We make radio-control gear for model cars and need a standard-size brushless digital servo for steering competition cars.
It will be sold to racers, who fit it into existing chassis and replace worn gears themselves.

1. Fit a tray opening of 40.5 x 20.5 mm in a 2 mm plate, hooked in lead end first. Four M3 screws stand at 49.5 x 10 mm. There is 30 mm of room under the plate and 21 mm above it. Chassis vibration must not pass straight into the servo.
2. Take our existing horns: 25-tooth spline, 5.98 mm across, with an M3 screw. Horns are 10 to 25 mm long, usually 20.
3. Give 1.04 N m at stall and 600 degrees a second unloaded, at 6 V.
4. Hold 1.3 kg on a 20 mm horn for long periods.
5. Turn at least 80 degrees each way from neutral, and survive being driven into its end stop at full torque.
6. No more than three quarters of a degree of play at the horn.
7. Run from the receiver's 4.8 to 6 V, drawing 18 W at most, on the usual pulse (neutral 1,520 microseconds, up to 300 frames a second). The lead is at least 150 mm long and ends in the keyed three-way plug at 2.54 mm pitch.
8. Survive splashes and grit from a wet track.
9. Weigh no more than 65 g.
10. Gears must be reachable with a screwdriver.
11. Volume is 30,000 a year. This is a premium product: performance comes before cost, but hand fitting must stay short.
12. Our trade is small plastic mouldings and small gears. Our finest gear hob is module 0.3, and we have no hone for bores of a few millimetres.

## Design

**What the steering asks of the servo**

1. **Loads.** Stall is 1.04 N m: 52 N on a 20 mm horn, 104 N on a 10 mm one. The long-term load is 1.3 x 9.81 x 0.02 = 0.26 N m, a quarter of stall. I size strength for stall and heat for the quarter.

2. **Motor and ratio.** I choose a bought three-phase motor, 17 mm across and 17.2 long, with Hall sensors. At 23,400 rpm, 600 degrees a second (100 rpm) needs 234:1. At stall, 6 V over 2.05 ohms of winding, bridge and lead gives 2.93 A. At 2.3 mN m an ampere that would be 6.7 mN m, and 6.7 x 234 x 65 % = 1.02 N m, 2 % short. So the motor has a stronger magnet, for 2.35 mN m an ampere: 6.9 mN m, and 1.05 N m at the output. The 65 % assumes a greased train. The magnet costs speed, 23,400 x 2.3 / 2.35 = 22,900 rpm, so the controller advances the motor's timing at light load.

**Fitting 234:1 into a 40 x 20 case**

3. **Four stages.** Three stages need 6.2:1 each. With 12-tooth pinions at module 0.3 the wheels would be 22 mm across, and the gear room is about 17 wide. Four stages, 9:47, 12:44, 12:44 and 12:40, give 234:1, and the largest wheel is 16.5 mm over its tips.

4. **Two pins.** With every gear on its own axis in a row, the centres add up to 35.6 mm. With the output wheel's and motor's radii that is 52 mm, too long. So gears 1 and 3 share a centre pin, 10.4 mm from the output, and gear 2 turns on an outer pin 8.4 mm further on, directly above the motor. Motor, pins and output then take about 36 mm.

5. **A tower over the motor pinion.** The outer pin can't reach down past the motor's shaft. A moulded tower on the gear deck carries it, with a window through which the first wheel reaches the motor pinion. The second wheel is a bell that hangs over the tower.

**Teeth for a stall**

6. **Materials follow the force.** Tooth force rises from 5 N at the motor to 1.04 / 0.008 = 130 N at the output.
   - Stage 1: brass pinion, 7075 aluminium wheel, light where the speed is high.
   - Stage 2: case-hardened 16MnCr5 pinion, 42CrMo4 wheel.
   - Stage 3: case-hardened 16MnCr5 on both sides.
   - Stage 4: module 0.4, 3.8 mm face, case-hardened pinion on hardened stainless 420. Contact stress at stall is about 1,440 MPa (138 N normal to the flank, flank radii 0.82 and 2.74 mm), and half that at the long-term load. This and the bending at the tooth roots must still be set against the steels' limits.

7. **Pins.** These are 2 mm, hardened and ground. At stall the centre pin bends at no more than about 480 MPa over the 9.9 mm between its bushes; a 1.5 mm pin would see over 1,100. Four brass bushes spread the load into the plastic. The pins, 1.997 to 2 mm, slide in bores of 2.001 to 2.004: a push fit would need pliers to free gear 1, and 0.01 mm of slack at the centre pin alone would use up the last 0.1 degrees of play. The gears' own bores are 2.007 mm, so that even on the thinnest pin they have no more than 0.01 mm.

8. **Play.** Backlash is 0.03 mm at the output mesh and grows toward the motor, where the ratio hides it. Referred to the output, the four meshes add up to 0.36 degrees. This needs gear centres within 0.02 mm, so the seats' core pins are corrected after the first shots.

**Holding the output and knowing where it is**

9. **Bearings.** Ball bearings of 5 x 9 x 3 below and 6 x 10 x 3 above stand 13.2 mm apart, centre to centre. With a 20 mm horn at stall the lower one takes under 95 N (29 from the horn, 65 from the teeth) against a static rating of 169.

10. **Feedback.** A potentiometer sits under the output, its flatted shaft gripped by ribs in the output gear. Beside the output it would need a gear of its own, whose backlash would enter the reading.

11. **Stops.** Commanded travel is 90 degrees each way. A lug on the output wheel meets shoulders in the top cover at 98, before the 220-degree track ends. At stall the contact is 166 N on 1.85 x 2.2 mm, about 41 MPa.

**Case, water and tray**

12. **Three pieces of PA6-GF30.** A metal middle would carry heat better, but is heavier and would need its seats machined in every piece. Moulded seats suit 30,000 a year. Four 2 x 30 screws run from the bottom cover into the top cover and clamp the three together.

13. **Seals.** A 0.6 mm ring at each seam is squeezed by 28 %. There is an O-ring on the output shaft and under each case screw's head, and a rubber grommet round the lead.

14. **Getting into the tray.** The body is 40 x 20 at its widest. The foot falls away at 10 degrees and the grommet ends at 6.4 mm, so that the servo can swing in lead first. Rubber blocks on the ears carry the screws.

**Board and lead**

15. One 35 x 17 x 0.8 board lies under the motor. Motor and potentiometer pins solder straight into it, so the only wires are the lead's three. A foam pad presses it onto its ribs. The controller cuts back to 1.2 A after 2 s of stall, which is 1.2² x 1.8 = 2.6 W in the winding. A temperature switch under the board, below the motor, cuts off the motor at 85 °C without the program.

**Making**

- Case pieces: injection moulded, 0.5 degree draft on the tall walls, lead-ins at the bearing and bush seats.
- Wheels and pinions: turned and hobbed. On the three pinions that run on pins, the teeth run on as a turned-down stub, pressed into a broached wheel. Their bores are lapped to 2.007 mm after pressing, since we can't hone them.
- Output gear: metal injection moulded for its spline, socket and lug. Its teeth are hobbed, because sintering holds only 0.05 mm.
- Blocks and grommet: compression moulded rubber. Pad and label: die cut. Bushes: turned brass, their bores lapped so that they gauge 2.001 to 2.004 mm once pressed in. Board: four-layer FR4, surface mounted.
- Bought: motor, potentiometer, temperature switch, bearings, pins, thrust washer, screws, seals, sticker and plug.

**Assembly**

1. Press two bushes and the lower bearing into the middle case, two bushes into the top cover, and the motor pinion to its shoulder with an anvil behind the shaft. Press the other three pinions into their wheels and lap their bores.
2. Thread the grommet on the lead; solder lead, motor and potentiometer to the board in a jig.
3. Put these in from below and screw them to the deck from above.
4. Slide gear 1 under the tower, past the flat of the potentiometer's shaft, which must face it; slide in both pins.
5. Add gear 2, thrust washer, output gear at mid-travel, then gear 3, all greased.
6. Add upper bearing, shaft O-ring, seam ring and top cover.
7. Fit grommet, bottom cover with its pad and seam ring, screw O-rings and case screws; then blocks, label, horn screw, sticker and plug.

For service, the sticker across the upper seam is cut and the four screws free the top cover. Gear 3, the output gear and gear 2 lift out; gear 1 follows once fingers have drawn the centre pin, with the potentiometer left at neutral. Motor, potentiometer and board come out as one soldered unit.

**Check against the brief**

| Need | Verdict |
|---|---|
| Tray opening | Body met, 0.25 mm a side. Hooking in needs an estimated 40.47 of 40.5 mm, and mouldings vary by more: grommet or foot must give more room, to be tested. Screw holes met: 3 mm, at 49.5 x 10 |
| Room under and above plate | Met: 24.9 of 30 and 18.8 of 21 mm, which leaves 2.2 mm for the horn's floor under the screw head |
| Vibration | Rubber at all four screws; to be tested |
| Spline and screw | 25 teeth and M3 met; draft takes the spline from 5.98 to about 5.92 mm, so the horns' fit is to be tested, and the spline enlarged if they sit loose |
| Stall torque | On paper 2.93 x 2.35 x 0.234 x 65 % = 1.05 N m, with under 1 % to spare, which a winding a few degrees warmer uses up; a test must settle the efficiency, and the motor needs a stronger magnet still if it finds under 65 % |
| Speed | Missed by 2 % on paper: the motor's 22,900 rpm gives 587 degrees a second, and the train's drag takes off more. The controller advances the motor's timing at light load; how much speed that wins back is to be measured, and if it is too little, motor and ratio must be chosen again |
| 1.3 kg held | About 0.71 A and 0.9 W in the winding; temperature to be tested, and the temperature switch must not trip |
| Travel | Met: 90 degrees each way, against 80 |
| Stop at full torque | 41 MPa with the motor standing; the running rotor's blow comes on top and must be worked out; to be tested |
| Play | Estimated just under 0.5 degrees, about 0.15 more with centres at their limit. The pins' slack in their bushes, 0.007 mm at most, takes the last 0.1: by the pitch radii, 0.007 x (1 + 2.4 / 6.6) / 8 = 0.0012 rad or 0.07 degrees at gear 3, and 0.03 at gears 1 and 2. That leaves no margin, and the output bearings' radial play and the nylon's swelling in the wet aren't in it: bearings with less play and a closer output mesh must be worked out; to be tested |
| Power | 17.7 W at stall with the board, but over 18 if winding, bridge and lead come below 2.02 ohms, so the controller must limit the duty at stall too; a reversal stays within that only by the controller's program, to be tested, as is running at 4.8 V |
| Pulse | To be tested with the controller's program |
| Lead and plug | Met: about 170 mm, against 150 |
| Splash and grit | To be tested |
| Mass | Met: 58 of 65 g |
| Gears reachable | Met for gears 1, 2 and 3 and the output gear: the centre pin has at least 2.001 - 2 = 0.001 mm of slack in its bush, so that fingers can draw it. Missed for the motor pinion, which is pressed on the soldered-in motor. Question to the buyer: may the motor pinion be a spare only together with motor, potentiometer and board? |
| Cost and fitting time | Not costed; the hand fitting must still be timed |
| Hob and hone | Met: no module is under 0.3, and the bores are lapped |

**Weak spots that stay open**

- A stall on a 10 mm horn puts about 235 N on the upper bearing (161 from the horn, 73 from the teeth), slightly above its static rating of about 220. The top cover needs a stronger bearing.
- Plug contacts are rated 3 A, and stall draws 2.96 with the board's own 0.03; the limit on the duty must keep it there.
- The controller has no temperature sensor or current shunt, so its own protection rests on its program. If that hangs in a stall, 2.93² x 1.8 = 15 W in the winding can burn someone or start a fire, and only the temperature switch is left to cut off the motor. The winding heats faster than the board, so a stall with the program halted must show that the switch trips before the winding burns. If it doesn't, the board needs a current cut-off in hardware, which the model lacks.
- Case screws form their threads in plastic, which limits how often the case can be opened. That number must be found, and threaded inserts worked out if it is too low for racers.

**Before release**

The stall with the program halted, the long hold of 1.3 kg, the stall torque, the speed with advanced timing and the play must all pass their tests first, as must all else that the table leaves to a test. What is still to be worked out, such as the stronger upper bearing and the teeth's stress limits, must be settled before those tests. If the temperature switch trips during the hold, the car can't steer. The motor pinion waits for the buyer's answer: if it must be a spare by itself, a motor that unplugs from the board or a pinion that can be drawn off has to be worked out, and the model has neither.

design.py (build123d, millimetres) builds the pieces and their assembly, and ends with product, the parts list, where each made piece names the folder of its shop programs. Its other words: bodies: what moves as one, the first standing still; joins: how the copies of a body hold; joints: a tree, each at 0 in the pose drawn; stops: copies that meet at the end of a range; couples: gears, screws, belts and cables; cables: drawn only; order: each copy with the way it comes from, and how far; show: about six seconds of the product at work; yearly: how many are made in a year; spec: the ratings, loads, sizes and flows of such a product; drives: what moves each axis; tools: tool points with their payload. Part 1 of 2:

FILE: design.py
"""Standard-size brushless digital servo: a three-piece case, four spur stages on two pins, potentiometer feedback.

The case pieces share one datum, the middle of the base. The output and the lead are at -X, the motor at +X.
"""
from functools import cache
from math import acos, cos, degrees, pi, radians, sin, tan
from typing import NamedTuple

from build123d import *


# ---------------------------------------------------------------- Case
# All seats are moulded to size: their core pins are corrected after the first shots, to hold the gears' centres within 0.02
CASE_L, CASE_W, CASE_H = 40, 20, 36.8  # widest at the lower seam, for the standard servo tray's opening of 40.5 x 20.5
CORNER_R = 1.3
LOWER_SEAM, UPPER_SEAM = 2.2, 24
DRAFT = 0.5
TAPER = (UPPER_SEAM - LOWER_SEAM) * tan(radians(DRAFT))  # by which the draft narrows each side up to the upper seam
WALL, ROOM_R, BLEND_R = 1.2, 1, 0.4
UPPER_LIP_H, UPPER_LIP_T, LOWER_LIP_H, LOWER_LIP_T, LIP_INSET = 1.2, 0.9, 0.9, 0.8, 1.25  # the lip that locates each seam
CORNER_LIP_H = 0.5  # round the screws the upper lip only backs its ring
LIP_GAP = 0.15  # over the upper lip, so that the gearbox always closes on its rims
UPPER_PLAY, LOWER_PLAY = 0.05, 0.1  # a side, of each lip in its socket
LIP_TOP = LOWER_SEAM + LOWER_LIP_H  # the columns stand on the bottom cover's corners, so that each screw clamps solid plastic
SEAM_CORD, REBATE_W, REBATE_H = 0.6, 0.78, 0.43  # the screws squeeze each seam ring by 28 %, and it fills 84 % of its rebate
SCREW_X, SCREW_Y, COLUMN_R, COVER_COLUMN_R = 17.15, 7.15, 2.05, 1.9  # case screws and their columns
SCREW_D, SCREW_L, SCREW_HEAD_D, SCREW_HEAD_H = 2, 30, 3.8, 1.3
SCREW_CLEAR, SCREW_GUIDE, SCREW_PILOT = 2.2, 2.1, 1.7  # in the bottom cover, the deck and the top cover
CORNERS = [(sx * SCREW_X, sy * SCREW_Y) for sx in (-1, 1) for sy in (-1, 1)]

# Top cover
ARCH_Z, ARCH_FLAT, ARCH_ENDS, ARCH_EDGE_R = 36.3, (-10, -1), ((-21, 33.8), (21, 31.7)), 1
DECK_W, DECK_R, DECK_EDGE_R, DECK_DRAFT = 17.2, 0.8, 0.25, 2  # plateau and label pad
PLATEAU_X, PAD_X, END_SLOPE = (-17.2, 0), (1.2, 14.2), 28
PIN_BOSS_R, GROOVE_W, GROOVE_R = 2.1, 1.2, 0.5
LABEL_X, LABEL_L, LABEL_W, LABEL_SINK = 7.8, 10.8, 16, 0.3
LABEL_T, LABEL_R, LABEL_PLAY = 0.2, 0.5, 0.3
CONE_D, CONE_TOP_D, CONE_Z, RING_D, BOSS_Z = 13.4, 11.4, 38.6, 10.1, 38.9
CEILING_Z = ARCH_Z - WALL
STOP_X, STOP_Y, STOP_GAP = 5, 5, 0.3  # back and inner side of the two stop shoulders, from the output's axis

# Ears, to the standard servo tray: 49.5 x 10
MOUNT_L, MOUNT_W = 49.5, 10
EAR_SPAN, EAR_W, EAR_Z, EAR_T = 54.5, 18, 28, 2.5
EAR_HOLE_D, EAR_MOUTH, EAR_R = 4.6, 3.4, 0.5  # open slots
EAR_BLEND_R = 0.5
RIB_W, RIB_ROOT_X, RIB_ROOT_Z = 2.1, 21.3, 32.2
RIB_X, RIB_Z = 24.5, 31.4  # the rib's low part
BLOCK_X, BLOCK_L, BLOCK_W, BLOCK_Z, BLOCK_H, BLOCK_R = 21.2, 7, 20.2, 26.9, 5.6, 1
BLOCK_RIM_T, BLOCK_STEP, BLOCK_EDGE_R, BLOCK_HOLE_D, BLOCK_NOTCH_W = 1.3, 0.3, 0.25, 3, 3
STICKER_D, STICKER_AT, STICKER_T = 18, (-7.9, 22.4), 0.1

# Bottom cover
FLOOR_T, FOOT_LAND, FOOT_DRAFT, FOOT_R = 1, 0.2, 10, 1  # below a land at the seam the foot falls away, to swing past the tray's edge
RECESS_H, RECESS_R = 1.4, 2.1  # corner recesses for the screw heads
SCREW_RING_CORD, SCREW_GLAND_D, SCREW_GLAND_H = 0.5, 3.2, 0.4
PAD_L, PAD_W, PAD_R, PAD_T = 6.5, 8, 1, 3  # foam over the lead's joints; squeezed by 30 %, it presses the board onto its ribs
PAD_AT, PLINTH_H, PLINTH_RIM = -14, 0.3, 0.2


# ---------------------------------------------------------------- Gear train, 234 : 1
class Teeth(NamedTuple):
    count: int
    module: float
    shift: float
    backlash: float = 0.015  # taken off each tooth

    @property
    def pitch_r(self):
        return self.module * self.count / 2

    @property
    def base_r(self):
        return self.pitch_r * cos(radians(PRESSURE_ANGLE))

    @property
    def tip_r(self):
        return self.pitch_r + self.module * (1 + self.shift)

    @property
    def root_r(self):
        return self.pitch_r - self.module * (1.25 - self.shift)


PRESSURE_ANGLE = 20
MOTOR_PINION, WHEEL_1 = Teeth(9, 0.3, 0.4, 0), Teeth(47, 0.3, -0.4, 0.08)
PINION_1, WHEEL_2 = Teeth(12, 0.3, 0.35), Teeth(44, 0.3, -0.35, 0.035)
PINION_2, WHEEL_3 = Teeth(12, 0.3, 0.35), Teeth(44, 0.3, -0.35, 0.02)
PINION_3, OUTPUT_WHEEL = Teeth(12, 0.4, 0.35), Teeth(40, 0.4, -0.35)
# The tightest mesh has 0.03 of backlash, of which the centres take 0.015; with the play on the pins and in their bushes the output has under 0.6 degrees
GREASE = "lithium grease NLGI 2 with PTFE"  # 0.15 g in all, on teeth, pins, bores, thrust washer and seals

OUTPUT_X = -9.6
CENTRE_X = OUTPUT_X + OUTPUT_WHEEL.pitch_r + PINION_3.pitch_r
MOTOR_X = CENTRE_X + WHEEL_1.pitch_r + MOTOR_PINION.pitch_r  # the outer pin stands over the motor

# Heights in the gearbox, each from underside to top
WHEEL_1_Z, WHEEL_2_Z, OUTPUT_WHEEL_Z, WHEEL_3_Z = (24.3, 25.3), (25.6, 27.1), (27.6, 31.4), (31.7, 33.9)
MOTOR_PINION_Z, PINION_1_Z, PINION_2_Z, PINION_3_Z = (23.6, 25.4), (24.25, 27.2), (28.15, 34), (27.45, 34)
BELL_D, BELL_BORE, BELL_WEB_Z = 9, 6.8, (28.3, 30.5)  # wheel 2 hangs over the tower
STUB_TOOTH, STUB_CLEAR, STUB_PRESS = 1.1, 0.4, 0.015  # a stub's tooth height and root clearance in modules, and its press
EDGE, STUB_MOUTH = 0.15, 0.2  # lead-in of the small turned pieces, and by which a wheel's countersink is wider than the stub

PIN_D, CENTRE_PIN_L, OUTER_PIN_L = 2, 13, 9
PIN_BORE, PIN_LEAD = 2.007, 0.2
THRUST_WASHER = (2.1, 3.2, 0.2)  # bore, outside and thickness; between gears 1 and 3
PIN_RELIEF_D, PIN_RELIEF_H = 2.4, 0.2  # end float over the centre pin
BUSH_D, BUSH_L, BUSH_BORE, BUSH_SEAT_D, BUSH_BOSS_D = 3.5, 1.6, PIN_D, 3.46, 5.6  # pressed in, their bores gauge 2.001 to 2.004, so that the pins slide
DECK_BUSH_Z, TOWER_BUSH_Z, COVER_BUSH_Z, BUSH_PROUD = 22.6, 26.5, 34.1, 0.2
TOWER_D, TOWER_DRAFT, TOWER_ROOF_Z, WHEEL_ROOM = 6.4, 3, 25.6, 0.3

# Output: 25-tooth servo spline with an M3 thread
SPLINE_TEETH, SPLINE_D, SPLINE_ROOT_D, SPLINE_LAND = 25, 5.98, 5.3, 0.14
SPLINE_Z, SPLINE_END_D, SPLINE_LEAD = (38.7, 43), 5.1, 0.8
SPLINE_RUN_OUT = 0.7  # the gaps run out up a ramp, which leads the O-ring onto the journal
HORN_SCREW_D, HORN_SCREW_L, HORN_HEAD_D, HORN_HEAD_H = 3, 8, 5.2, 2.7
TAP_DEPTH, TAP_DRILL_D, TAP_DRILL_DEPTH = 9, 2.5, 10.5
UPPER_BEARING, UPPER_BEARING_Z = (6, 10, 3), 34.2  # MR106: bore, outside, width
LOWER_BEARING, LOWER_BEARING_Z = (5, 9, 3), 21
RACE_T, SHOULDER, END_FLOAT, SEAT_LEAD = 0.5, 0.4, 0.1, 0.3
LOWER_PRESS, UPPER_PRESS = 0.04, 0.02  # of the bearings' seats; the top cover is pushed on over its bearing
SHAFT_RING, SHAFT_GLAND_D, SHAFT_GLAND_H, SHAFT_HOLE_D = (6, 0.8), 7.4, 1, 6.4  # a turning seal, squeezed by an eighth
GLAND_LEAD = 0.25
TRAVEL, OVERTRAVEL = 90, 8  # each way from neutral, and from there to the stop; the motor brakes from full speed within 3 degrees
LUG_R, LUG_HALF, LUG_TOP = (4.8, 7.2), 10, 33.9  # the output gear's stop lug: radii, half its angle and its top
STOP_Z = OUTPUT_WHEEL_Z[1] + STOP_GAP

# ---------------------------------------------------------------- Motor, potentiometer and board
DECK_T = 1.4
MOTOR_D, MOTOR_L, MOTOR_Z, MOTOR_PILOT_D, MOTOR_PILOT_H, MOTOR_SHAFT_D = 17, 17.2, 21.8, 4, 0.8, 2
MOTOR_CAN_T, MOTOR_FACE_T, MOTOR_CAP_T, MOTOR_BEARING_D, MOTOR_BEARING_H = 0.5, 2.4, 2, 4, 1.5
MAGNET_D, AIR_GAP, STATOR_Z, YOKE_T, POLES, POLE_W, COIL_T, COIL_L = 7.5, 0.25, (-12.8, -4.2), 1.1, 6, 2, 1.2, 2.3
MOTOR_SCREW_Y, MOTOR_SCREW_D, MOTOR_SCREW_L, MOTOR_SCREW_SINK = 5.5, 1.6, 4, 0.4
MOTOR_HEAD_D, MOTOR_HEAD_H = 3.2, 1.3
MOTOR_END_D, MOTOR_PINION_BORE = 1.2, 1.15  # the shaft is stepped, and the pinion is pressed to its shoulder
PEG_X, PEG_D, PEG_L, PEG_PLAY = 5.5, 1.5, 1.2, 0.1  # a peg under the deck clocks the motor by a hole in its face
PHASE_PINS, PHASE_PIN_D = [(-4.8, -4.4), (-4.8, 0), (-4.8, 4.4)], 0.8  # from the motor's axis
HALL_PINS, HALL_PIN_D = [(5.4, 1.5 * k) for k in range(-2, 3)], 0.4
PARTITION_T, PARTITION_ARC, PARTITION_GAP, MOTOR_PLAY = 1.15, 48, 0.15, 0.08
PARTITION_R = MOTOR_D / 2 + PARTITION_GAP + PARTITION_T / 2
WEB_X, WEB_Y = MOTOR_X - PARTITION_R * cos(radians(PARTITION_ARC)), PARTITION_R * sin(radians(PARTITION_ARC))  # where it turns to the side walls

POT_Z, POT_BODY, POT_H, POT_FLANGE_T, POT_BUSH_D, POT_BUSH_H = 18.7, 9, 5.5, 4, 6.4, 1.9
POT_SHAFT_D, POT_FLAT, POT_SHAFT_Z, POT_SOCKET_Z, POT_PLAY = 3, 0.8, 26.5, 27.2, 0.1
POT_RIB_D, POT_RIB_Y, POT_RIB_BITE = 0.6, 0.8, 0.04  # three ribs in the socket bite into the shaft, so that it has no backlash
POT_HEAD_D, POT_HEAD_H, POT_PILOT_PLAY = 2.8, 1.2, 0.08
POT_SCREW_Y, POT_SCREW_D, POT_SCREW_L, POT_PILOT, POT_EAR_W = 6.15, 1.7, 9, 1.4, 3.6
POT_KEY_W, POT_KEY_H, POT_KEY_PLAY = 1.2, 1, 0.1  # a key beside the bush clocks it in a notch of its seat
POT_PINS, POT_PIN_D, POT_PIN_Z, POT_PIN_BEND = [(2.5 * k, -5.9) for k in (-1, 0, 1)], 0.4, 13.8, 0.6  # from the output's axis; they reach the board

BOARD_L, BOARD_W, BOARD_T, BOARD_Z = 35, 17, 0.8, 3.4
BOARD_NOTCH, BOARD_R, BOARD_HOLE_PLAY = (14.9, 4.9), 0.6, 0.2
PIN_END_Z = BOARD_Z - 0.7  # of the motor's and the potentiometer's pins
SWITCH_BODY, SWITCH_LEAD = (2.9, 1.6, 1.2), (0.4, 0.8, 0.2)  # temperature switch, under the board below the motor
SWITCH_LEADS = [(-0.95, 1), (0.95, 1), (-0.95, -1), (0, -1), (0.95, -1)]
LEDGE_X, LEDGE_Y = 13.9, 7.7
LEAD_PADS, LEAD_HOLE_D = [(-14.6, 2.1 * k) for k in (-1, 0, 1)], 1  # signal, supply, ground

# ---------------------------------------------------------------- Lead
WIRE_D, LEAD_Z = 1.6, 5
GROMMET_W, GROMMET_TOP, GROMMET_FLANGE, GROMMET_LIP = 7, 6.2, 0.9, 0.8  # low, so that the servo hooks lead first into its tray
GROMMET_SQUEEZE, GROMMET_BORE, GROMMET_SLIT = 0.2, 1.35, 0.4  # it is larger than its notch, and grips each core
BOOT_L, BOOT_END = 5, (6.3, 2.6)
PLUG_L, PLUG_W, PLUG_T, PLUG_PITCH = 14.5, 7.8, 2.6, 2.54  # keyed three-way receiver plug
PLUG_GRIP_L, PLUG_GRIP_STEP, PLUG_GRIP_H, PLUG_RIDGE_L, PLUG_MOUTH = 4.5, 0.1, 0.5, 1.2, 1
PLUG_KEY = (1.2, 0.7)  # the fin of the J plug: how far it stands out from the signal edge, and its thickness
PLUG_CAVITY, CONTACT_X, CONTACT_L, SOCKET_L, LATCH_H = 1.8, 3, 10.7, 6, 0.35
PLUG_PLACE = Pos(54.2, -8.9, 4.4) * Rot(Z=249) * Rot(Y=-9) * Rot(X=64)
# The ribbon's middle core: x, y, z, and how far the white edge is rolled up
RIBBON = [(-26, 0, LEAD_Z, 0), (-32, 0.3, LEAD_Z, 0), (-39.5, 4.5, 6, 15), (-41, 12, 8.5, 45), (-36.5, 21, 11, 80), (-26.5, 29, 13, 105),
          (-14.5, 35.8, 14.5, 112), (-1, 41.5, 15, 108), (9, 42.7, 14.5, 95), (26, 40, 12.3, 80), (40, 33.7, 9.5, 72), (48.3, 26.4, 7, 66)]
# Where the cores have parted, before the plug: white, red, black
LOOSE_ENDS = [[(54.5, 18.5, 5.5), (56.3, 10.8, 3.3), (56, 3, 1.6)], [(53.2, 18.5, 4.2), (54.4, 11, 3), (54.3, 2.2, 3.4)], [(52.7, 17, 5.8), (54.6, 9, 5.2), (55.4, 1, 5.3)]]

UP = (Align.CENTER, Align.CENTER, Align.MIN)
DOWN = (Align.CENTER, Align.CENTER, Align.MAX)
ALONG = (Align.MIN, Align.CENTER, Align.CENTER)


# ================================================================ Shared features
def level(z):
    return Plane.XY.offset(z)


def span(heights):
    return heights[1] - heights[0]


def slope(height, angle=DRAFT):
    return height * tan(radians(angle))


def rod(d, z0, z1, places=((0, 0),), draft=0, mode=Mode.ADD):
    """Upright cylinders in the part being built, d across at z0 and narrowing toward z1 by the draft."""
    height = abs(z1 - z0)
    ends = (d / 2, d / 2 - slope(height, draft))[::1 if z1 > z0 else -1]
    with Locations(*[(x, y, min(z0, z1)) for x, y in places]):
        if draft:
            Cone(*ends, height, align=UP, mode=mode)
        else:
            Cylinder(d / 2, height, align=UP, mode=mode)


def drafted(sketch, height, angle):
    """A prism that rises from a level sketch (or hangs from it, if the height is negative) and narrows by the angle."""
    z, way = sketch.bounding_box().min.Z, 1 if height > 0 else -1
    with BuildPart() as prism:
        for face in sketch.faces():
            solid = Solid.extrude(face, (0, 0, height))
            add(solid.draft([f for f in solid.faces() if f.bounding_box().size.Z > 0.1], Plane((0, 0, z), z_dir=(0, 0, way)), angle))
    return prism.part


def turned(*profile):
    """The half section of a round piece, from (diameter, z) corners."""
    with BuildSketch(Plane.XZ) as section:
        with BuildLine():
            Polyline([(d / 2, z) for d, z in profile], close=True)
        make_face()
    return section.sketch


def plan(z, grow, corner):
    """The case's outline at a height, grown on every side."""
    with BuildSketch(level(z)) as outline:
        RectangleRounded(CASE_L + 2 * grow, CASE_W + 2 * grow, corner)
    return outline.sketch


def corner_patches(z, r):
    """Four patches that reach from radius r round each case screw out past the corner."""
    reach = 4
    with BuildSketch(level(z)) as patches:
        with GridLocations(2 * SCREW_X + reach, 2 * SCREW_Y + reach, 2, 2):
            RectangleRounded(2 * r + reach, 2 * r + reach, r)
    return patches.sketch


def between_columns(z, grow, column_r, blend=0.8):
    """The case's outline, less a column round the screw in each corner."""
    with BuildSketch(level(z)) as outline:
        Rectangle(CASE_L + 2 * grow, CASE_W + 2 * grow)
        add(corner_patches(0, column_r), mode=Mode.SUBTRACT)
        sharp = [v for v in outline.vertices() if abs(v.X) > CASE_L / 2 + grow - 0.01 or abs(v.Y) > CASE_W / 2 + grow - 0.01]
        fillet(sharp, blend)
    return outline.sketch


def lip_outline(z, grow, gap=0):
    """The outside of a seam's lip, or a line that runs round it at that gap."""
    return plan(z, grow - LIP_INSET + gap, ROOM_R + gap)


def socket_seam(z, top, grow, play):
    """The room at a seam for the other piece's lip, with the rebate for its ring."""
    with BuildPart() as room:
        extrude(lip_outline(z, grow, play), top - z)
        extrude(lip_outline(z, grow, REBATE_W), REBATE_H)
    return room.part


def cut_seat(d, mouth, floor, places, mode=Mode.SUBTRACT):
    """A round seat with its lead-in, in the part being built."""
    rod(d, mouth, floor, places, mode=mode)
    rod(d + 2 * SEAT_LEAD, mouth, mouth + (SEAT_LEAD if floor > mouth else -SEAT_LEAD), places, draft=45, mode=mode)


def polar(r, angle):
    return r * cos(radians(angle)), r * sin(radians(angle))


def lead_notch(x, grow=0):
    """The notch for the grommet in the end wall."""
    with BuildSketch(Plane.YZ.offset(x)) as notch:
        with Locations((0, LOWER_SEAM)):
            Trapezoid(GROMMET_W + 2 * grow, GROMMET_TOP - LOWER_SEAM + grow, 88, align=(Align.CENTER, Align.MIN))
    return notch.sketch


# ================================================================ Top cover
def arch(inset):
    """The cover's back, seen from the side."""
    with BuildSketch(Plane.XZ) as side:
        with BuildLine():
            crown = Line(*[(x, ARCH_Z - inset) for x in ARCH_FLAT])
            left, right = [(x, z - inset) for x, z in ARCH_ENDS]
            TangentArc(crown @ 0, left, tangent=(-1, 0))
            TangentArc(crown @ 1, right, tangent=(1, 0))
            Polyline(left, (left[0], 0), (right[0], 0), right)
        make_face()
    return side.sketch


def arch_rim(body):
    """The edges where the arch meets the upright walls."""
    high = [e for e in body.edges() if e.bounding_box().min.Z > EAR_Z + 1]
    return [e for e in high if abs(e.center().Y) > 1 or abs(e.center().X) > SCREW_X]


def raised_deck(edge_x, end_x, round_r, round_mode):
    """Plateau or label pad: flat on top from the groove at edge_x to its sloping end."""
    depth, way = CASE_H - RIB_ROOT_Z, 1 if end_x > edge_x else -1
    grow, run = slope(depth, DECK_DRAFT), slope(depth, END_SLOPE)
    near, far = edge_x - way * grow, end_x + way * (run + 1)
    with BuildPart() as deck:
        with BuildSketch(level(CASE_H - depth)) as outline:
            with Locations(((near + far) / 2, 0)):
                RectangleRounded(abs(far - near), DECK_W + 2 * grow, DECK_R)
            with Locations((PAD_X[0], 0)):
                Circle(round_r + way * grow, mode=round_mode)
            fillet([v for v in outline.vertices() if abs(v.X - near) < 0.01 and abs(v.Y) < DECK_W / 4], GROOVE_R)
        extrude(amount=depth, taper=DECK_DRAFT)
        end = Plane((end_x, 0, CASE_H), z_dir=(way * cos(radians(END_SLOPE)), 0, sin(radians(END_SLOPE))))
        split(bisect_by=end, keep=Keep.BOTTOM)
        fillet(deck.faces().sort_by(Axis(end.origin, end.z_dir))[-1].edges().sort_by_distance((end_x, 0, CASE_H - depth / 2))[-2:], DECK_R)
        fillet(deck.faces().sort_by(Axis.Z)[-1].edges(), DECK_EDGE_R)
    return deck.part


@cache
def ear():
    """The mounting ear at +X, with two open slots and a stepped rib."""
    root = CASE_L / 2 - TAPER - WALL
    with BuildPart() as lug:
        with BuildSketch(level(EAR_Z)) as outline:
            with Locations((root, 0)):
                Rectangle(EAR_SPAN / 2 - root, EAR_W, align=(Align.MIN, Align.CENTER))
            with Locations((MOUNT_L / 2, -MOUNT_W / 2), (MOUNT_L / 2, MOUNT_W / 2)):
                Circle(EAR_HOLE_D / 2, mode=Mode.SUBTRACT)
                Rectangle(EAR_HOLE_D, EAR_MOUTH, align=(Align.MIN, Align.CENTER), mode=Mode.SUBTRACT)
            fillet(outline.vertices().group_by(Axis.X)[-1], EAR_R)
        extrude(amount=EAR_T, taper=1)
        with BuildSketch(level(EAR_Z + EAR_T)):
            with Locations(((root + RIB_X) / 2, 0)):
                SlotOverall(RIB_X - root, RIB_W - 0.3)
        extrude(amount=RIB_Z - EAR_Z - EAR_T, taper=10)
        with BuildSketch(level(EAR_Z + EAR_T)):
            with Locations((root, 0)):
                Rectangle(RIB_ROOT_X - root, RIB_W, align=(Align.MIN, Align.CENTER))
        extrude(amount=RIB_ROOT_Z - EAR_Z - EAR_T, taper=1)
    return lug.part


def ear_blend():
    """The fillet between the top of the ear at +X and the end wall."""
    wall, top = CASE_L / 2 - TAPER, EAR_Z + EAR_T
    with BuildPart() as blend:
        with BuildSketch(Plane.XZ):
            with Locations((wall, top)):
                Rectangle(2 * EAR_BLEND_R, 2 * EAR_BLEND_R)
            with Locations((wall + EAR_BLEND_R, top + EAR_BLEND_R)):
                Circle(EAR_BLEND_R, mode=Mode.SUBTRACT)
        extrude(amount=CASE_W / 2 - TAPER - CORNER_R - 0.1, both=True)
    return blend.part


@cache
def top_cover_skin():
    """The outside, parted at the ears' underside."""
    grow = slope(EAR_Z - UPPER_SEAM)
    widest = plan(EAR_Z, grow - TAPER, CORNER_R + grow)
    with BuildPart() as skin:
        add(drafted(widest, CASE_H - EAR_Z, DRAFT))
        extrude(arch(0), CASE_W, both=True, mode=Mode.INTERSECT)
        fillet(arch_rim(skin.part), ARCH_EDGE_R)
        add(drafted(widest, UPPER_SEAM - EAR_Z, DRAFT))
        add(raised_deck(PLATEAU_X[1], PLATEAU_X[0], PIN_BOSS_R + GROOVE_W, Mode.SUBTRACT))
        add(raised_deck(*PAD_X, PIN_BOSS_R, Mode.ADD))
        with Locations((LABEL_X, 0, CASE_H)):
            Box(LABEL_L, LABEL_W, LABEL_SINK, align=DOWN, mode=Mode.SUBTRACT)
        with Locations((OUTPUT_X, 0, CASE_H)):
            Cone(CONE_D / 2, CONE_TOP_D / 2, CONE_Z - CASE_H, align=UP)
        rod(RING_D, CONE_Z, BOSS_Z, [(OUTPUT_X, 0)], draft=5)
        with PolarLocations(0, 2):
            add(ear())
            add(ear_blend())
    return skin.part


def stop_shoulders():
    face = 180 - TRAVEL - OVERTRAVEL - LUG_HALF
    inner, outer = (polar(y / sin(radians(face)), face) for y in (STOP_Y, CASE_W / 2))
    with BuildSketch(level(STOP_Z).shift_origin((OUTPUT_X, 0, STOP_Z))) as blocks:
        Polygon(inner, (STOP_X, STOP_Y), (STOP_X, CASE_W / 2), outer, align=None)
        mirror(about=Plane.XZ)
        Circle(UPPER_BEARING[1] / 2 + SEAT_LEAD + 0.05, mode=Mode.SUBTRACT)
    return drafted(blocks.sketch, CASE_H - STOP_Z, -DRAFT)


@cache
def top_cover_room():
    """The inside: gear room, bearing seat, gland, bush seats, stops and screw pilots."""
    start, output, pins = UPPER_SEAM + UPPER_LIP_H + LIP_GAP, [(OUTPUT_X, 0)], [(CENTRE_X, 0), (MOTOR_X, 0)]
    seat_z = UPPER_BEARING_Z + UPPER_BEARING[2]
    with BuildPart() as room:
        add(drafted(between_columns(start, -TAPER - LIP_INSET, COVER_COLUMN_R), CASE_H - start, DRAFT))
        extrude(arch(WALL), CASE_W, both=True, mode=Mode.INTERSECT)
        fillet(arch_rim(room.part), BLEND_R)
        with BuildSketch(Plane.XZ):  # hollow under the label pad
            end = PAD_X[1] - 0.6
            Polygon((ARCH_FLAT[1], EAR_Z + 3), (end + slope(CEILING_Z - EAR_Z - 3, END_SLOPE - 8), EAR_Z + 3), (end, CEILING_Z), (ARCH_FLAT[1], CEILING_Z), align=None)
        extrude(amount=DECK_W / 2 - WALL, both=True)
        rod(UPPER_BEARING[1] + 2 * WALL, UPPER_BEARING_Z, CASE_H, output, draft=-5, mode=Mode.SUBTRACT)
        rod(BUSH_BOSS_D, COVER_BUSH_Z + BUSH_PROUD, CASE_H, pins, draft=-5, mode=Mode.SUBTRACT)
        add(stop_shoulders(), mode=Mode.SUBTRACT)
        cut_seat(UPPER_BEARING[1] - UPPER_PRESS, UPPER_BEARING_Z, seat_z, output, Mode.ADD)
        rod(SHAFT_GLAND_D, seat_z, seat_z + SHAFT_GLAND_H, output)
        rod(SHAFT_GLAND_D + 2 * slope(GLAND_LEAD, 30), seat_z, seat_z + GLAND_LEAD, output, draft=30)
        rod(SHAFT_HOLE_D, seat_z, BOSS_Z, output)
        cut_seat(BUSH_SEAT_D, COVER_BUSH_Z + BUSH_PROUD, COVER_BUSH_Z + BUSH_L, pins, Mode.ADD)
        rod(PIN_RELIEF_D, COVER_BUSH_Z, COVER_BUSH_Z + BUSH_L + PIN_RELIEF_H, [(CENTRE_X, 0)])
        add(socket_seam(UPPER_SEAM, start, -TAPER, UPPER_PLAY))
        rod(SCREW_PILOT, start, RECESS_H + SCREW_L + 0.5, CORNERS, draft=DRAFT)
        rod(SCREW_CLEAR + 0.1, start, start + 0.4, CORNERS, draft=45)
    return room.part


@cache
def make_top_cover():
    with BuildPart() as cover:
        add(top_cover_skin())
        add(top_cover_room(), mode=Mode.SUBTRACT)
    return cover.part


# ================================================================ Middle case
@cache
def middle_case_skin():
    """The outside, with the gear deck: lip, tower, and seats for the lower bearing and two bushes."""
    motor, screws = [(MOTOR_X, 0)], [(MOTOR_X, -MOTOR_SCREW_Y), (MOTOR_X, MOTOR_SCREW_Y)]
    tower_top = TOWER_BUSH_Z + BUSH_L - BUSH_PROUD
    with BuildPart() as skin:
        add(drafted(plan(LOWER_SEAM, 0, CORNER_R + TAPER), UPPER_SEAM - LOWER_SEAM, DRAFT))
        # The deck
        extrude(lip_outline(UPPER_SEAM, -TAPER), UPPER_LIP_H)
        chamfer(skin.faces().sort_by(Axis.Z)[-1].edges(), SEAT_LEAD)
        extrude(between_columns(UPPER_SEAM, -TAPER - LIP_INSET - UPPER_LIP_T, COLUMN_R, blend=0.4), UPPER_LIP_H, mode=Mode.SUBTRACT)
        extrude(corner_patches(UPPER_SEAM + CORNER_LIP_H, COLUMN_R + 0.5), UPPER_LIP_H, mode=Mode.SUBTRACT)
        rod(TOWER_D, UPPER_SEAM, tower_top, motor, draft=TOWER_DRAFT)
        cut_seat(BUSH_SEAT_D, tower_top, TOWER_BUSH_Z, motor)
        cut_seat(BUSH_SEAT_D, UPPER_SEAM, DECK_BUSH_Z, [(CENTRE_X, 0)])
        cut_seat(LOWER_BEARING[1] - LOWER_PRESS, UPPER_SEAM, LOWER_BEARING_Z, [(OUTPUT_X, 0)])
        rod(MOTOR_HEAD_D + 0.2, UPPER_SEAM - MOTOR_SCREW_SINK, UPPER_SEAM, screws, mode=Mode.SUBTRACT)
    return skin.part


def partition():
    """The curved wall that steadies the motor and the four ribs."""
    with BuildSketch(level(UPPER_SEAM - DECK_T)) as walls:
        with Locations((MOTOR_X, 0)):
            Circle(PARTITION_R + PARTITION_T / 2)
            Circle(PARTITION_R - PARTITION_T / 2, mode=Mode.SUBTRACT)
        with Locations((WEB_X + PARTITION_T / 2, 0)):
            Rectangle(CASE_L, CASE_L, align=(Align.MIN, Align.CENTER), mode=Mode.SUBTRACT)
        for x, y in ((WEB_X, WEB_Y), (-LEDGE_X, LEDGE_Y), (LEDGE_X, LEDGE_Y)):
            with Locations(*[(x, way * (y + CASE_W / 2) / 2) for way in (-1, 1)]):
                Rectangle(PARTITION_T, CASE_W / 2 - y)
    return walls.sketch


@cache
def middle_case_room():
    """The inside, open below: motor pocket, potentiometer seat, screw holes, the tower's window and the lead's notch.."""
    start, under_deck, output, motor = LIP_TOP, UPPER_SEAM - DECK_T, [(OUTPUT_X, 0)], [(MOTOR_X, 0)]
    motor_screws = [(MOTOR_X, -MOTOR_SCREW_Y), (MOTOR_X, MOTOR_SCREW_Y)]
    with BuildPart() as window:
        rod(TOWER_D + 2 * slope(UPPER_SEAM - MOTOR_Z, TOWER_DRAFT), MOTOR_Z, TOWER_ROOF_Z, motor, draft=TOWER_DRAFT)
        rod(2 * (WHEEL_1.tip_r + WHEEL_ROOM), TOWER_ROOF_Z, MOTOR_Z, [(CENTRE_X, 0)], draft=-1, mode=Mode.INTERSECT)
        rod(MOTOR_PILOT_D + 0.05, MOTOR_Z, TOWER_ROOF_Z, motor, draft=DRAFT)
    with BuildPart() as room:
        add(drafted(between_columns(start, -WALL, COLUMN_R), under_deck - start, DRAFT))
        fillet(room.faces().sort_by(Axis.Z)[-1].edges(), BLEND_R)
        rod(MOTOR_D + 2 * MOTOR_PLAY, MOTOR_Z + BLEND_R, start, motor, draft=-DRAFT)
        add(drafted(partition(), BOARD_Z + BOARD_T - under_deck, DRAFT), mode=Mode.SUBTRACT)
        # Pads for the motor's face, its peg, and the boss under the centre pin
        rod(TOWER_D + 2.4, MOTOR_Z, under_deck, motor, draft=-5, mode=Mode.SUBTRACT)
        rod(MOTOR_HEAD_D + 1.2, MOTOR_Z, under_deck, motor_screws, draft=-5, mode=Mode.SUBTRACT)
        rod(PEG_D, MOTOR_Z - PEG_L + SEAT_LEAD, under_deck, [(MOTOR_X + PEG_X, 0)], mode=Mode.SUBTRACT)
        rod(PEG_D, MOTOR_Z - PEG_L + SEAT_LEAD, MOTOR_Z - PEG_L, [(MOTOR_X + PEG_X, 0)], draft=45, mode=Mode.SUBTRACT)
        rod(BUSH_BOSS_D, MOTOR_Z, under_deck, [(CENTRE_X, 0)], draft=-5, mode=Mode.SUBTRACT)
        # Bearing boss, and the potentiometer's seat with its two screw bosses and the notch for its key
        rod(LOWER_BEARING[1] + 2 * WALL, LOWER_BEARING_Z - 1, under_deck, output, draft=-2, mode=Mode.SUBTRACT)
        rod(POT_BUSH_D + 2 * WALL, POT_Z, under_deck, output, draft=-1, mode=Mode.SUBTRACT)
        with BuildSketch(level(POT_Z)):
            with Locations(*output):
                SlotCenterToCenter(2 * POT_SCREW_Y, POT_EAR_W, rotation=90)
        extrude(amount=under_deck - POT_Z, taper=-DRAFT, mode=Mode.SUBTRACT)
        cut_seat(POT_BUSH_D + POT_PILOT_PLAY, POT_Z, LOWER_BEARING_Z, output, Mode.ADD)
        with Locations((OUTPUT_X, 0, POT_Z)):
            Box(POT_BODY / 2 + 0.5, POT_KEY_W + POT_KEY_PLAY, POT_KEY_H + POT_KEY_PLAY, align=(Align.MAX, Align.CENTER, Align.MIN))
        rod(POT_SCREW_D + 0.1, UPPER_SEAM, POT_Z, [(OUTPUT_X, -POT_SCREW_Y), (OUTPUT_X, POT_SCREW_Y)], draft=-DRAFT)
        add(window.part)
        rod(MOTOR_SCREW_D + 0.2, MOTOR_Z, UPPER_SEAM - MOTOR_SCREW_SINK, motor_screws)
        rod(SCREW_GUIDE, UPPER_SEAM + CORNER_LIP_H, start, CORNERS, draft=-DRAFT)
        add(socket_seam(LOWER_SEAM, start, 0, LOWER_PLAY))
        extrude(lead_notch(-CASE_L / 2), WALL + 0.5, both=True)
    return room.part


@cache
def make_middle_case():
    with BuildPart() as case:
        add(middle_case_skin())
        add(middle_case_room(), mode=Mode.SUBTRACT)
    return case.part


# ================================================================ Bottom cover
def bottom_tray():
    """The room under the board, with the plinth that places the foam pad."""
    with BuildPart() as tray:
        add(drafted(between_columns(LIP_TOP, -LIP_INSET - LOWER_LIP_T, RECESS_R + 0.9, blend=0.6), FLOOR_T - LIP_TOP, 1))
        fillet(tray.faces().sort_by(Axis.Z)[0].edges(), BLEND_R)
        with BuildSketch(level(FLOOR_T)):
            with Locations((PAD_AT, 0)):
                RectangleRounded(PAD_L + 2 * PLINTH_RIM, PAD_W + 2 * PLINTH_RIM, PAD_R)
        extrude(amount=PLINTH_H, mode=Mode.SUBTRACT)
    return tray.part


@cache
def make_bottom_cover():
    with BuildPart() as cover:
        extrude(plan(LOWER_SEAM, 0, CORNER_R + TAPER), -FOOT_LAND)
        add(drafted(plan(LOWER_SEAM - FOOT_LAND, 0, CORNER_R + TAPER), FOOT_LAND - LOWER_SEAM, FOOT_DRAFT))
        fillet(cover.faces().sort_by(Axis.Z)[0].edges(), FOOT_R)
        # Lip, tray, screw recesses and their glands
        extrude(lip_outline(LOWER_SEAM, 0), LOWER_LIP_H)
        chamfer(cover.faces().sort_by(Axis.Z)[-1].edges(), EDGE)
        add(bottom_tray(), mode=Mode.SUBTRACT)
        add(drafted(corner_patches(0, RECESS_R), RECESS_H, 2), mode=Mode.SUBTRACT)
        rod(SCREW_GLAND_D, RECESS_H, RECESS_H + SCREW_GLAND_H, CORNERS, mode=Mode.SUBTRACT)
        rod(SCREW_CLEAR, RECESS_H, LIP_TOP, CORNERS, mode=Mode.SUBTRACT)
    return cover.part


# ================================================================ Rubber and film pieces
@cache
def make_mounting_block():
    """Slips over an ear; its two sleeves snap into the ear's slots."""
    top, middle = BLOCK_Z + BLOCK_H, BLOCK_X + BLOCK_L / 2
    holes = [(MOUNT_L / 2, -MOUNT_W / 2), (MOUNT_L / 2, MOUNT_W / 2)]
    with BuildPart() as block:
        with BuildSketch(level(top)) as rim:
            with Locations((middle, 0)):
                Rectangle(BLOCK_L, BLOCK_W)
            fillet(rim.vertices().group_by(Axis.X)[-1], BLOCK_R)
        extrude(amount=-BLOCK_RIM_T)
        with BuildSketch(level(BLOCK_Z)) as body:
            with Locations((middle + BLOCK_STEP / 2, 0)):
                Rectangle(BLOCK_L - BLOCK_STEP, BLOCK_W - 2 * BLOCK_STEP)
            fillet(body.vertices().group_by(Axis.X)[-1], BLOCK_R)
        extrude(amount=BLOCK_H - BLOCK_RIM_T)
        rod(BLOCK_HOLE_D, BLOCK_Z, top, holes, mode=Mode.SUBTRACT)
        fillet(block.faces().sort_by(Axis.Z)[-1].edges() + block.faces().sort_by(Axis.Z)[0].edges(), BLOCK_EDGE_R)
        add(ear(), mode=Mode.SUBTRACT)
        with Locations((RIB_ROOT_X + 0.3, 0, EAR_Z + EAR_T)):
            Box(2, BLOCK_NOTCH_W, BLOCK_H, align=(Align.MAX, Align.CENTER, Align.MIN), mode=Mode.SUBTRACT)
    return block.part


def lead_hole():
    """The grommet's bore along X, a lobe for each core and a slit for the webs between them."""
    with BuildSketch(Plane.YZ.offset(-CASE_L / 2)) as hole:
        with Locations((0, LEAD_Z)):
            Rectangle(2 * WIRE_D, GROMMET_SLIT)
            with GridLocations(WIRE_D, 0, 3, 1):
                Circle(GROMMET_BORE / 2)
    return hole.sketch


@cache
def make_grommet():
    """Fills the notch in the middle case, with a flange on each side of the wall.."""
    outside, inside = -CASE_L / 2, -CASE_L / 2 + WALL + 0.05
    wide, low_top = GROMMET_W + 2 * GROMMET_LIP, GROMMET_TOP + GROMMET_SQUEEZE
    with BuildPart() as grommet:
        extrude(lead_notch(outside, GROMMET_SQUEEZE), inside - outside)
        for x, way, bottom, top in ((outside, -1, LOWER_SEAM, low_top), (inside, 1, LIP_TOP, GROMMET_TOP + GROMMET_LIP)):
            with BuildSketch(Plane.YZ.offset(x)):
                with Locations((0, (bottom + top) / 2)):
                    RectangleRounded(wide, top - bottom, 0.5)
            extrude(amount=way * GROMMET_FLANGE)
        for x, size in ((outside - GROMMET_FLANGE, (GROMMET_W, 2 * (low_top - LEAD_Z))), (outside - BOOT_L, BOOT_END)):
            with BuildSketch(Plane.YZ.offset(x)):
                with Locations((0, LEAD_Z)):
                    RectangleRounded(*size, 1)
        loft()
        add(socket_seam(LOWER_SEAM, LIP_TOP, 0, 0), mode=Mode.SUBTRACT)
        extrude(lead_hole(), 2 * BOOT_L, both=True, mode=Mode.SUBTRACT)
    return grommet.part


def make_insulating_pad():
    with BuildPart() as pad:
        with BuildSketch():
            RectangleRounded(PAD_L, PAD_W, PAD_R)
        extrude(amount=PAD_T)
    return pad.part


def make_label():
    with BuildPart() as label:
        with BuildSketch():
            RectangleRounded(LABEL_L - LABEL_PLAY, LABEL_W - LABEL_PLAY, LABEL_R)
        extrude(amount=LABEL_T)
    return label.part


def make_sticker():
    """A round seal that follows the side wall across the upper seam."""
    waist = CASE_W / 2 - TAPER
    wall = [(CASE_W / 2, LOWER_SEAM), (waist, UPPER_SEAM), (waist + slope(EAR_Z - UPPER_SEAM), EAR_Z), (waist, 2 * EAR_Z - UPPER_SEAM)]
    with BuildPart() as sticker:
        with BuildSketch(Plane.YZ):
            with BuildLine():
                Polyline([(-y, z) for y, z in wall] + [(-y - STICKER_T, z) for y, z in wall[::-1]], close=True)
            make_face()
        extrude(amount=CASE_L / 2, both=True)
        with BuildSketch(Plane.XZ):
            with Locations(STICKER_AT):
                Circle(STICKER_D / 2)
        extrude(amount=CASE_W, mode=Mode.INTERSECT)
    return sticker.part


# ================================================================ Gears
def half_tooth(teeth, r):
    """Half the angle that an involute tooth takes at radius r, in degrees."""
    alpha = radians(PRESSURE_ANGLE)
    at_r = acos(min(1, teeth.base_r / r))
    thickness = teeth.module * (pi / 2 + 2 * teeth.shift * tan(alpha)) - teeth.backlash
    return degrees(thickness / (2 * teeth.pitch_r) + tan(alpha) - alpha - tan(at_r) + at_r)


def flank(teeth, inner, outer):
    """Radius and half angle along a flank: straight up to the base circle, then involute."""
    radii = [inner] + [teeth.base_r + (outer - teeth.base_r) * k / 6 for k in range(7)]
    return [(r, half_tooth(teeth, r)) for r in radii]


def toothed(teeth, z, inner=None, outer=None):
    """The outline of a spur gear with a tooth on +X, or of what lies between two radii of its teeth."""
    inner, outer, pitch = inner or teeth.root_r, outer or teeth.tip_r, 360 / teeth.count
    side = flank(teeth, inner, outer)
    rise, fall = ([polar(r, way * half) for r, half in side] for way in (-1, 1))
    with BuildLine(mode=Mode.PRIVATE) as tooth:
        Spline(rise)
        ThreePointArc(rise[-1], (outer, 0), fall[-1])
        Spline(fall)
        ThreePointArc(fall[0], polar(inner, pitch / 2), polar(inner, pitch - side[0][1]))
    with BuildSketch(level(z)) as outline:
        make_face([edge.rotate(Axis.Z, k * pitch) for k in range(teeth.count) for edge in tooth.edges()])
    return outline.sketch


def stub_d(pinion):
    """A pinion's teeth run on, turned down to this diameter, as the spline that carries its wheel."""
    return round(2 * (pinion.root_r + STUB_TOOTH * pinion.module), 1)


def stub_hole(pinion):
    """The radii between which the wheel's bore is broached to the pinion's teeth."""
    return round(2 * (pinion.root_r + STUB_CLEAR * pinion.module), 1) / 2, (stub_d(pinion) - STUB_PRESS) / 2


def pinion_profile(pinion, length, stub_l):
    """The turned blank, as (diameter, z) from the stub's end."""
    stub, tip = stub_d(pinion), 2 * pinion.tip_r
    return [(stub - 2 * EDGE, 0), (stub, EDGE), (stub, stub_l), (tip, stub_l), (tip, length - EDGE), (tip - 2 * EDGE, length)]


def pinion_on_stub(pinion, length, stub_l):
    with BuildPart() as gear:
        mouth = PIN_BORE + 2 * PIN_LEAD
        bore = [(mouth, length), (PIN_BORE, length - PIN_LEAD), (PIN_BORE, PIN_LEAD), (mouth, 0)]
        revolve(turned(*pinion_profile(pinion, length, stub_l), *bore), Axis.Z)
        extrude(toothed(pinion, 0, outer=pinion.tip_r + 0.01), length, mode=Mode.INTERSECT)
    return gear.part


# Each pinion: its teeth, its length and its stub's length
PINION_1_SIZE = PINION_1, span(PINION_1_Z), WHEEL_1_Z[1] - PINION_1_Z[0]
PINION_2_SIZE = PINION_2, span(PINION_2_Z), BELL_WEB_Z[1] - PINION_2_Z[0]
PINION_3_SIZE = PINION_3, span(PINION_3_Z), PINION_3_Z[1] - WHEEL_3_Z[0]


def make_pinion_1():
    return pinion_on_stub(*PINION_1_SIZE)


def make_pinion_2():
    return pinion_on_stub(*PINION_2_SIZE)


def make_pinion_3():
    return pinion_on_stub(*PINION_3_SIZE)


def make_motor_pinion():
    length, tip = span(MOTOR_PINION_Z), 2 * MOTOR_PINION.tip_r
    with BuildPart() as gear:
        revolve(turned((MOTOR_PINION_BORE + EDGE, 0), (tip - 2 * EDGE, 0), (tip, EDGE), (tip, length - EDGE), (tip - 2 * EDGE, length),
                       (MOTOR_PINION_BORE, length), (MOTOR_PINION_BORE, EDGE / 2)), Axis.Z)
        extrude(toothed(MOTOR_PINION, 0, outer=MOTOR_PINION.tip_r + 0.01), length, mode=Mode.INTERSECT)
    return gear.part


def stub_mouth(pinion):
    """The countersink that leads the stub into its wheel."""
    return stub_d(pinion) + STUB_MOUTH


def cut_stub_bore(pinion, top):
    """The toothed bore and its countersink, in the wheel being built."""
    rod(stub_mouth(pinion), top, top - 1, draft=45, mode=Mode.SUBTRACT)
    extrude(toothed(pinion, 0, *stub_hole(pinion)), top, mode=Mode.SUBTRACT)


def flat_wheel(wheel, pinion, width):
    with BuildPart() as gear:
        extrude(toothed(wheel, 0), width)
        cut_stub_bore(pinion, width)
    return gear.part


def make_wheel_1():
    return flat_wheel(WHEEL_1, PINION_1, span(WHEEL_1_Z))


def make_wheel_2():
    """A bell, with its teeth round the mouth."""
    web, top = (z - WHEEL_2_Z[0] for z in BELL_WEB_Z)
    with BuildPart() as gear:
        rod(BELL_D, 0, top)
        chamfer(gear.edges().sort_by(Axis.Z)[-1], 2 * EDGE)
        extrude(toothed(WHEEL_2, 0), span(WHEEL_2_Z))
        rod(BELL_BORE, 0, web, mode=Mode.SUBTRACT)
        cut_stub_bore(PINION_2, top)
    return gear.part


def make_wheel_3():
    return flat_wheel(WHEEL_3, PINION_3, span(WHEEL_3_Z))


def on_output(z):
    """A height in the servo, measured on the output gear from its lower end."""
    return z - LOWER_BEARING_Z


def pot_flat(z, play):
    """The section of the potentiometer's shaft, with its flat toward +X."""
    with BuildSketch(level(z)) as section:
        Circle(POT_SHAFT_D / 2 + play)
        with Locations((POT_FLAT + play, 0)):
            Rectangle(POT_SHAFT_D, 2 * POT_SHAFT_D, align=(Align.MIN, Align.CENTER), mode=Mode.SUBTRACT)
    return section.sketch


LOWER_JOURNAL = 0, LOWER_BEARING[2]
UPPER_JOURNAL = on_output(UPPER_BEARING_Z - END_FLOAT), on_output(SPLINE_Z[0])

@cache
def output_shaft():
    """Journals, shoulders, spline and the socket for the potentiometer."""
    low, high = LOWER_BEARING[0], UPPER_BEARING[0]
    under, over, root, end = (on_output(z) for z in (*OUTPUT_WHEEL_Z, *SPLINE_Z))
    pitch, land = 360 / SPLINE_TEETH, degrees(SPLINE_LAND / SPLINE_D)
    tooth = [(SPLINE_ROOT_D, land - pitch / 2), (SPLINE_D, -land), (SPLINE_D, land), (SPLINE_ROOT_D, pitch / 2 - land)]
    with BuildPart() as shaft:
        with BuildSketch(level(root)):
            Polygon(*[polar(d / 2, k * pitch + angle) for k in range(SPLINE_TEETH) for d, angle in tooth], align=None)
        extrude(amount=end - root, taper=DRAFT)
        revolve(turned((0, root), (high + 1, root), (high, end - SPLINE_LEAD), (SPLINE_END_D, end), (0, end)), Axis.Z, mode=Mode.INTERSECT)
        # Shoulders, and journals that are a push fit in the bearings, so that the top cover lifts off
        revolve(turned((0, 0), (low - 4 * EDGE, 0), (low, 2 * EDGE), (low, LOWER_JOURNAL[1]), (low + 2 * SHOULDER, LOWER_JOURNAL[1]),
                       (low + 2 * SHOULDER + 0.1, under), (high + 2 * SHOULDER + 0.1, over), (high + 2 * SHOULDER, UPPER_JOURNAL[0]),
                       (high, UPPER_JOURNAL[0]), (high, root), (SPLINE_ROOT_D - 0.1, root + SPLINE_RUN_OUT), (0, root + SPLINE_RUN_OUT)), Axis.Z)
        extrude(pot_flat(0, POT_PLAY), on_output(POT_SOCKET_Z), mode=Mode.SUBTRACT)
        chamfer(shaft.faces().sort_by(Axis.Z)[0].inner_wires()[0].edges(), EDGE)
        off = POT_RIB_D / 2 - POT_RIB_BITE
        rod(POT_RIB_D, 2 * EDGE, on_output(POT_SOCKET_Z), [(POT_FLAT + off, -POT_RIB_Y), (POT_FLAT + off, POT_RIB_Y), (-POT_SHAFT_D / 2 - off, 0)])
    return shaft.part


def stop_lug():
    """A sector on top of the output wheel, opposite the mesh at neutral.."""
    with BuildSketch(level(on_output(OUTPUT_WHEEL_Z[1]))) as sector:
        Circle(LUG_R[1])
        Circle(LUG_R[0], mode=Mode.SUBTRACT)
        Polygon((0, 0), *[polar(2 * LUG_R[1], 180 + way * LUG_HALF) for way in (-1, 1)], align=None, mode=Mode.INTERSECT)
    return drafted(sector.sketch, LUG_TOP - OUTPUT_WHEEL_Z[1], DRAFT)


def make_output_gear():
    end = on_output(SPLINE_Z[1])
    with BuildPart() as gear:
        add(output_shaft())
        extrude(toothed(OUTPUT_WHEEL, on_output(OUTPUT_WHEEL_Z[0])), span(OUTPUT_WHEEL_Z))
        add(stop_lug())
        rod(TAP_DRILL_D, end - TAP_DRILL_DEPTH, end, mode=Mode.SUBTRACT)
        rod(TAP_DRILL_D, end - TAP_DRILL_DEPTH, end - TAP_DRILL_DEPTH - 0.7, draft=59, mode=Mode.SUBTRACT)
        rod(HORN_SCREW_D, end - TAP_DEPTH, end, mode=Mode.SUBTRACT)
        rod(HORN_SCREW_D + 0.4, end, end - 0.3, draft=45, mode=Mode.SUBTRACT)
    return gear.part


BUSH_PROFILE = [(BUSH_D - 2 * EDGE, 0), (BUSH_D, EDGE), (BUSH_D, BUSH_L - EDGE), (BUSH_D - 2 * EDGE, BUSH_L)]


def make_pin_bush():
    """Plain outside, with the pin's lead-in at the top."""
    with BuildPart() as bush:
        revolve(turned(*BUSH_PROFILE, (BUSH_BORE + 2 * EDGE, BUSH_L), (BUSH_BORE, BUSH_L - EDGE), (BUSH_BORE, 0)), Axis.Z)
    return bush.part


# ================================================================ Control board
# The board lies with its parts side down, so a place (x, y) in the servo is (x, -y) on the board.
PHASE_PADS, HALL_PADS = ([(MOTOR_X + x, y) for x, y in pins] for pins in (PHASE_PINS, HALL_PINS))
POT_PADS = [(OUTPUT_X + x, y) for x, y in POT_PINS]
BOARD_HOLES = [(LEAD_PADS, LEAD_HOLE_D), *((pads, d + BOARD_HOLE_PLAY) for pads, d in ((POT_PADS, POT_PIN_D), (PHASE_PADS, PHASE_PIN_D), (HALL_PADS, HALL_PIN_D)))]


def board_outline():
    with BuildSketch() as outline:
        Rectangle(BOARD_L, 2 * BOARD_NOTCH[1])
        Rectangle(2 * BOARD_NOTCH[0], BOARD_W)
        fillet(outline.vertices(), BOARD_R)
    return outline.sketch


def make_control_board():
    with BuildPart() as board:
        extrude(board_outline(), BOARD_T)
        for places, d in BOARD_HOLES:
            rod(d, 0, BOARD_T, [(x, -y) for x, y in places], mode=Mode.SUBTRACT)
    return board.part


# ================================================================ Bought pieces
# The motor's parts have their origin in the middle of its front face
MOTOR_BORE, STATOR_BORE = MOTOR_D - 2 * MOTOR_CAN_T, MAGNET_D + 2 * AIR_GAP
FRONT_BEARING_Z, REAR_BEARING_Z = -MOTOR_FACE_T, MOTOR_CAP_T - MOTOR_L - MOTOR_BEARING_H


def make_motor_can():
    screws = [(0, -MOTOR_SCREW_Y), (0, MOTOR_SCREW_Y)]
    with BuildPart() as can:
        rod(MOTOR_D, -MOTOR_L, 0)
        chamfer(can.edges().sort_by(Axis.Z)[-1], 0.4)
        rod(MOTOR_PILOT_D, 0, MOTOR_PILOT_H, draft=3)
        rod(MOTOR_BORE, -MOTOR_L, -MOTOR_FACE_T, mode=Mode.SUBTRACT)
        rod(MOTOR_BEARING_D, FRONT_BEARING_Z, FRONT_BEARING_Z + MOTOR_BEARING_H, mode=Mode.SUBTRACT)
        rod(MOTOR_SHAFT_D + 0.3, -MOTOR_L, MOTOR_PILOT_H, mode=Mode.SUBTRACT)
        rod(MOTOR_SCREW_D, -MOTOR_FACE_T, 0, screws, mode=Mode.SUBTRACT)
        cut_seat(PEG_D + PEG_PLAY, 0, -PEG_L - 0.3, [(PEG_X, 0)])
    return can.part


def make_motor_stator():
    """The laminated yoke with its six teeth."""
    with BuildPart() as stator:
        with BuildSketch(level(STATOR_Z[0])):
            Circle(MOTOR_BORE / 2)
            Circle(MOTOR_BORE / 2 - YOKE_T, mode=Mode.SUBTRACT)
            with PolarLocations(0, POLES):
                Rectangle(MOTOR_BORE / 2 - YOKE_T / 2, POLE_W, align=(Align.MIN, Align.CENTER))
            Circle(STATOR_BORE / 2, mode=Mode.SUBTRACT)
        extrude(amount=span(STATOR_Z))
    return stator.part


def make_motor_coil():
    with BuildPart() as coil:
        with BuildSketch(Plane.YZ.offset(STATOR_BORE / 2 + 0.2)):
            with Locations((0, sum(STATOR_Z) / 2)):
                RectangleRounded(POLE_W + 2 * COIL_T, span(STATOR_Z) + 2 * COIL_T, COIL_T)
                Rectangle(POLE_W, span(STATOR_Z), mode=Mode.SUBTRACT)
        extrude(amount=COIL_L)
    return coil.part


def make_motor_end_cap():
    """With the three Hall sensors inside, the terminal pins outside, and a hole through which an anvil backs the shaft."""
    pin_end, inside = PIN_END_Z - MOTOR_Z, MOTOR_CAP_T - MOTOR_L
    with BuildPart() as cap:
        rod(MOTOR_BORE, -MOTOR_L, inside)
        rod(MOTOR_BEARING_D, REAR_BEARING_Z, inside, mode=Mode.SUBTRACT)
        rod(MOTOR_SHAFT_D + 0.3, -MOTOR_L, inside, mode=Mode.SUBTRACT)
        with Locations((0, 0, inside)), PolarLocations(MAGNET_D / 2 + 1, 3, 30):
            Box(1.2, 2, 0.8, align=UP)
        rod(PHASE_PIN_D, pin_end, -MOTOR_L, PHASE_PINS)
        rod(HALL_PIN_D, pin_end, -MOTOR_L, HALL_PINS)
    return cap.part


def make_motor_bearing():
    with BuildPart() as bearing:
        rod(MOTOR_BEARING_D, 0, MOTOR_BEARING_H)
        rod(MOTOR_SHAFT_D + 0.03, 0, MOTOR_BEARING_H, mode=Mode.SUBTRACT)
    return bearing.part


def make_motor_rotor():
    with BuildPart() as rotor:
        shoulder, end = (z - MOTOR_Z for z in MOTOR_PINION_Z)
        rod(MOTOR_SHAFT_D, REAR_BEARING_Z + 0.1, shoulder)
        rod(MOTOR_END_D, shoulder, end)
        chamfer(rotor.edges().sort_by(Axis.Z)[-1], EDGE)
        rod(MAGNET_D, STATOR_Z[0] - 1.5, STATOR_Z[1] + 0.5)
        rod(MOTOR_SHAFT_D + 1, REAR_BEARING_Z + MOTOR_BEARING_H + END_FLOAT, FRONT_BEARING_Z - END_FLOAT)
    return rotor.part


def make_potentiometer_body():
    """The origin is the middle of the flange's seating face."""
    with BuildPart() as body:
        with BuildSketch():
            RectangleRounded(POT_BODY, POT_BODY, 1)
        extrude(amount=-POT_H)
        with BuildSketch():
            SlotCenterToCenter(2 * POT_SCREW_Y, POT_EAR_W, rotation=90)
        extrude(amount=-POT_FLANGE_T)
        rod(POT_BUSH_D, 0, POT_BUSH_H)
        chamfer(body.edges().sort_by(Axis.Z)[-1], 0.3)
        Box(POT_BODY / 2, POT_KEY_W, POT_KEY_H, align=(Align.MAX, Align.CENTER, Align.MIN))
        rod(POT_PILOT, -POT_FLANGE_T, 0, [(0, -POT_SCREW_Y), (0, POT_SCREW_Y)], mode=Mode.SUBTRACT)
        rod(POT_SHAFT_D + 0.06, -2, POT_BUSH_H, mode=Mode.SUBTRACT)
        rod(POT_BODY - 1.6, -3.6, -1.9, mode=Mode.SUBTRACT)
        for x, y in POT_PINS:
            with BuildLine() as pin:
                FilletPolyline((x, 1 - POT_BODY / 2, POT_PIN_Z - POT_Z), (x, y, POT_PIN_Z - POT_Z), (x, y, PIN_END_Z - POT_Z), radius=POT_PIN_BEND)
            with BuildSketch(Plane((x, y, PIN_END_Z - POT_Z))):
                Circle(POT_PIN_D / 2)
            sweep(path=pin.wire())
    return body.part
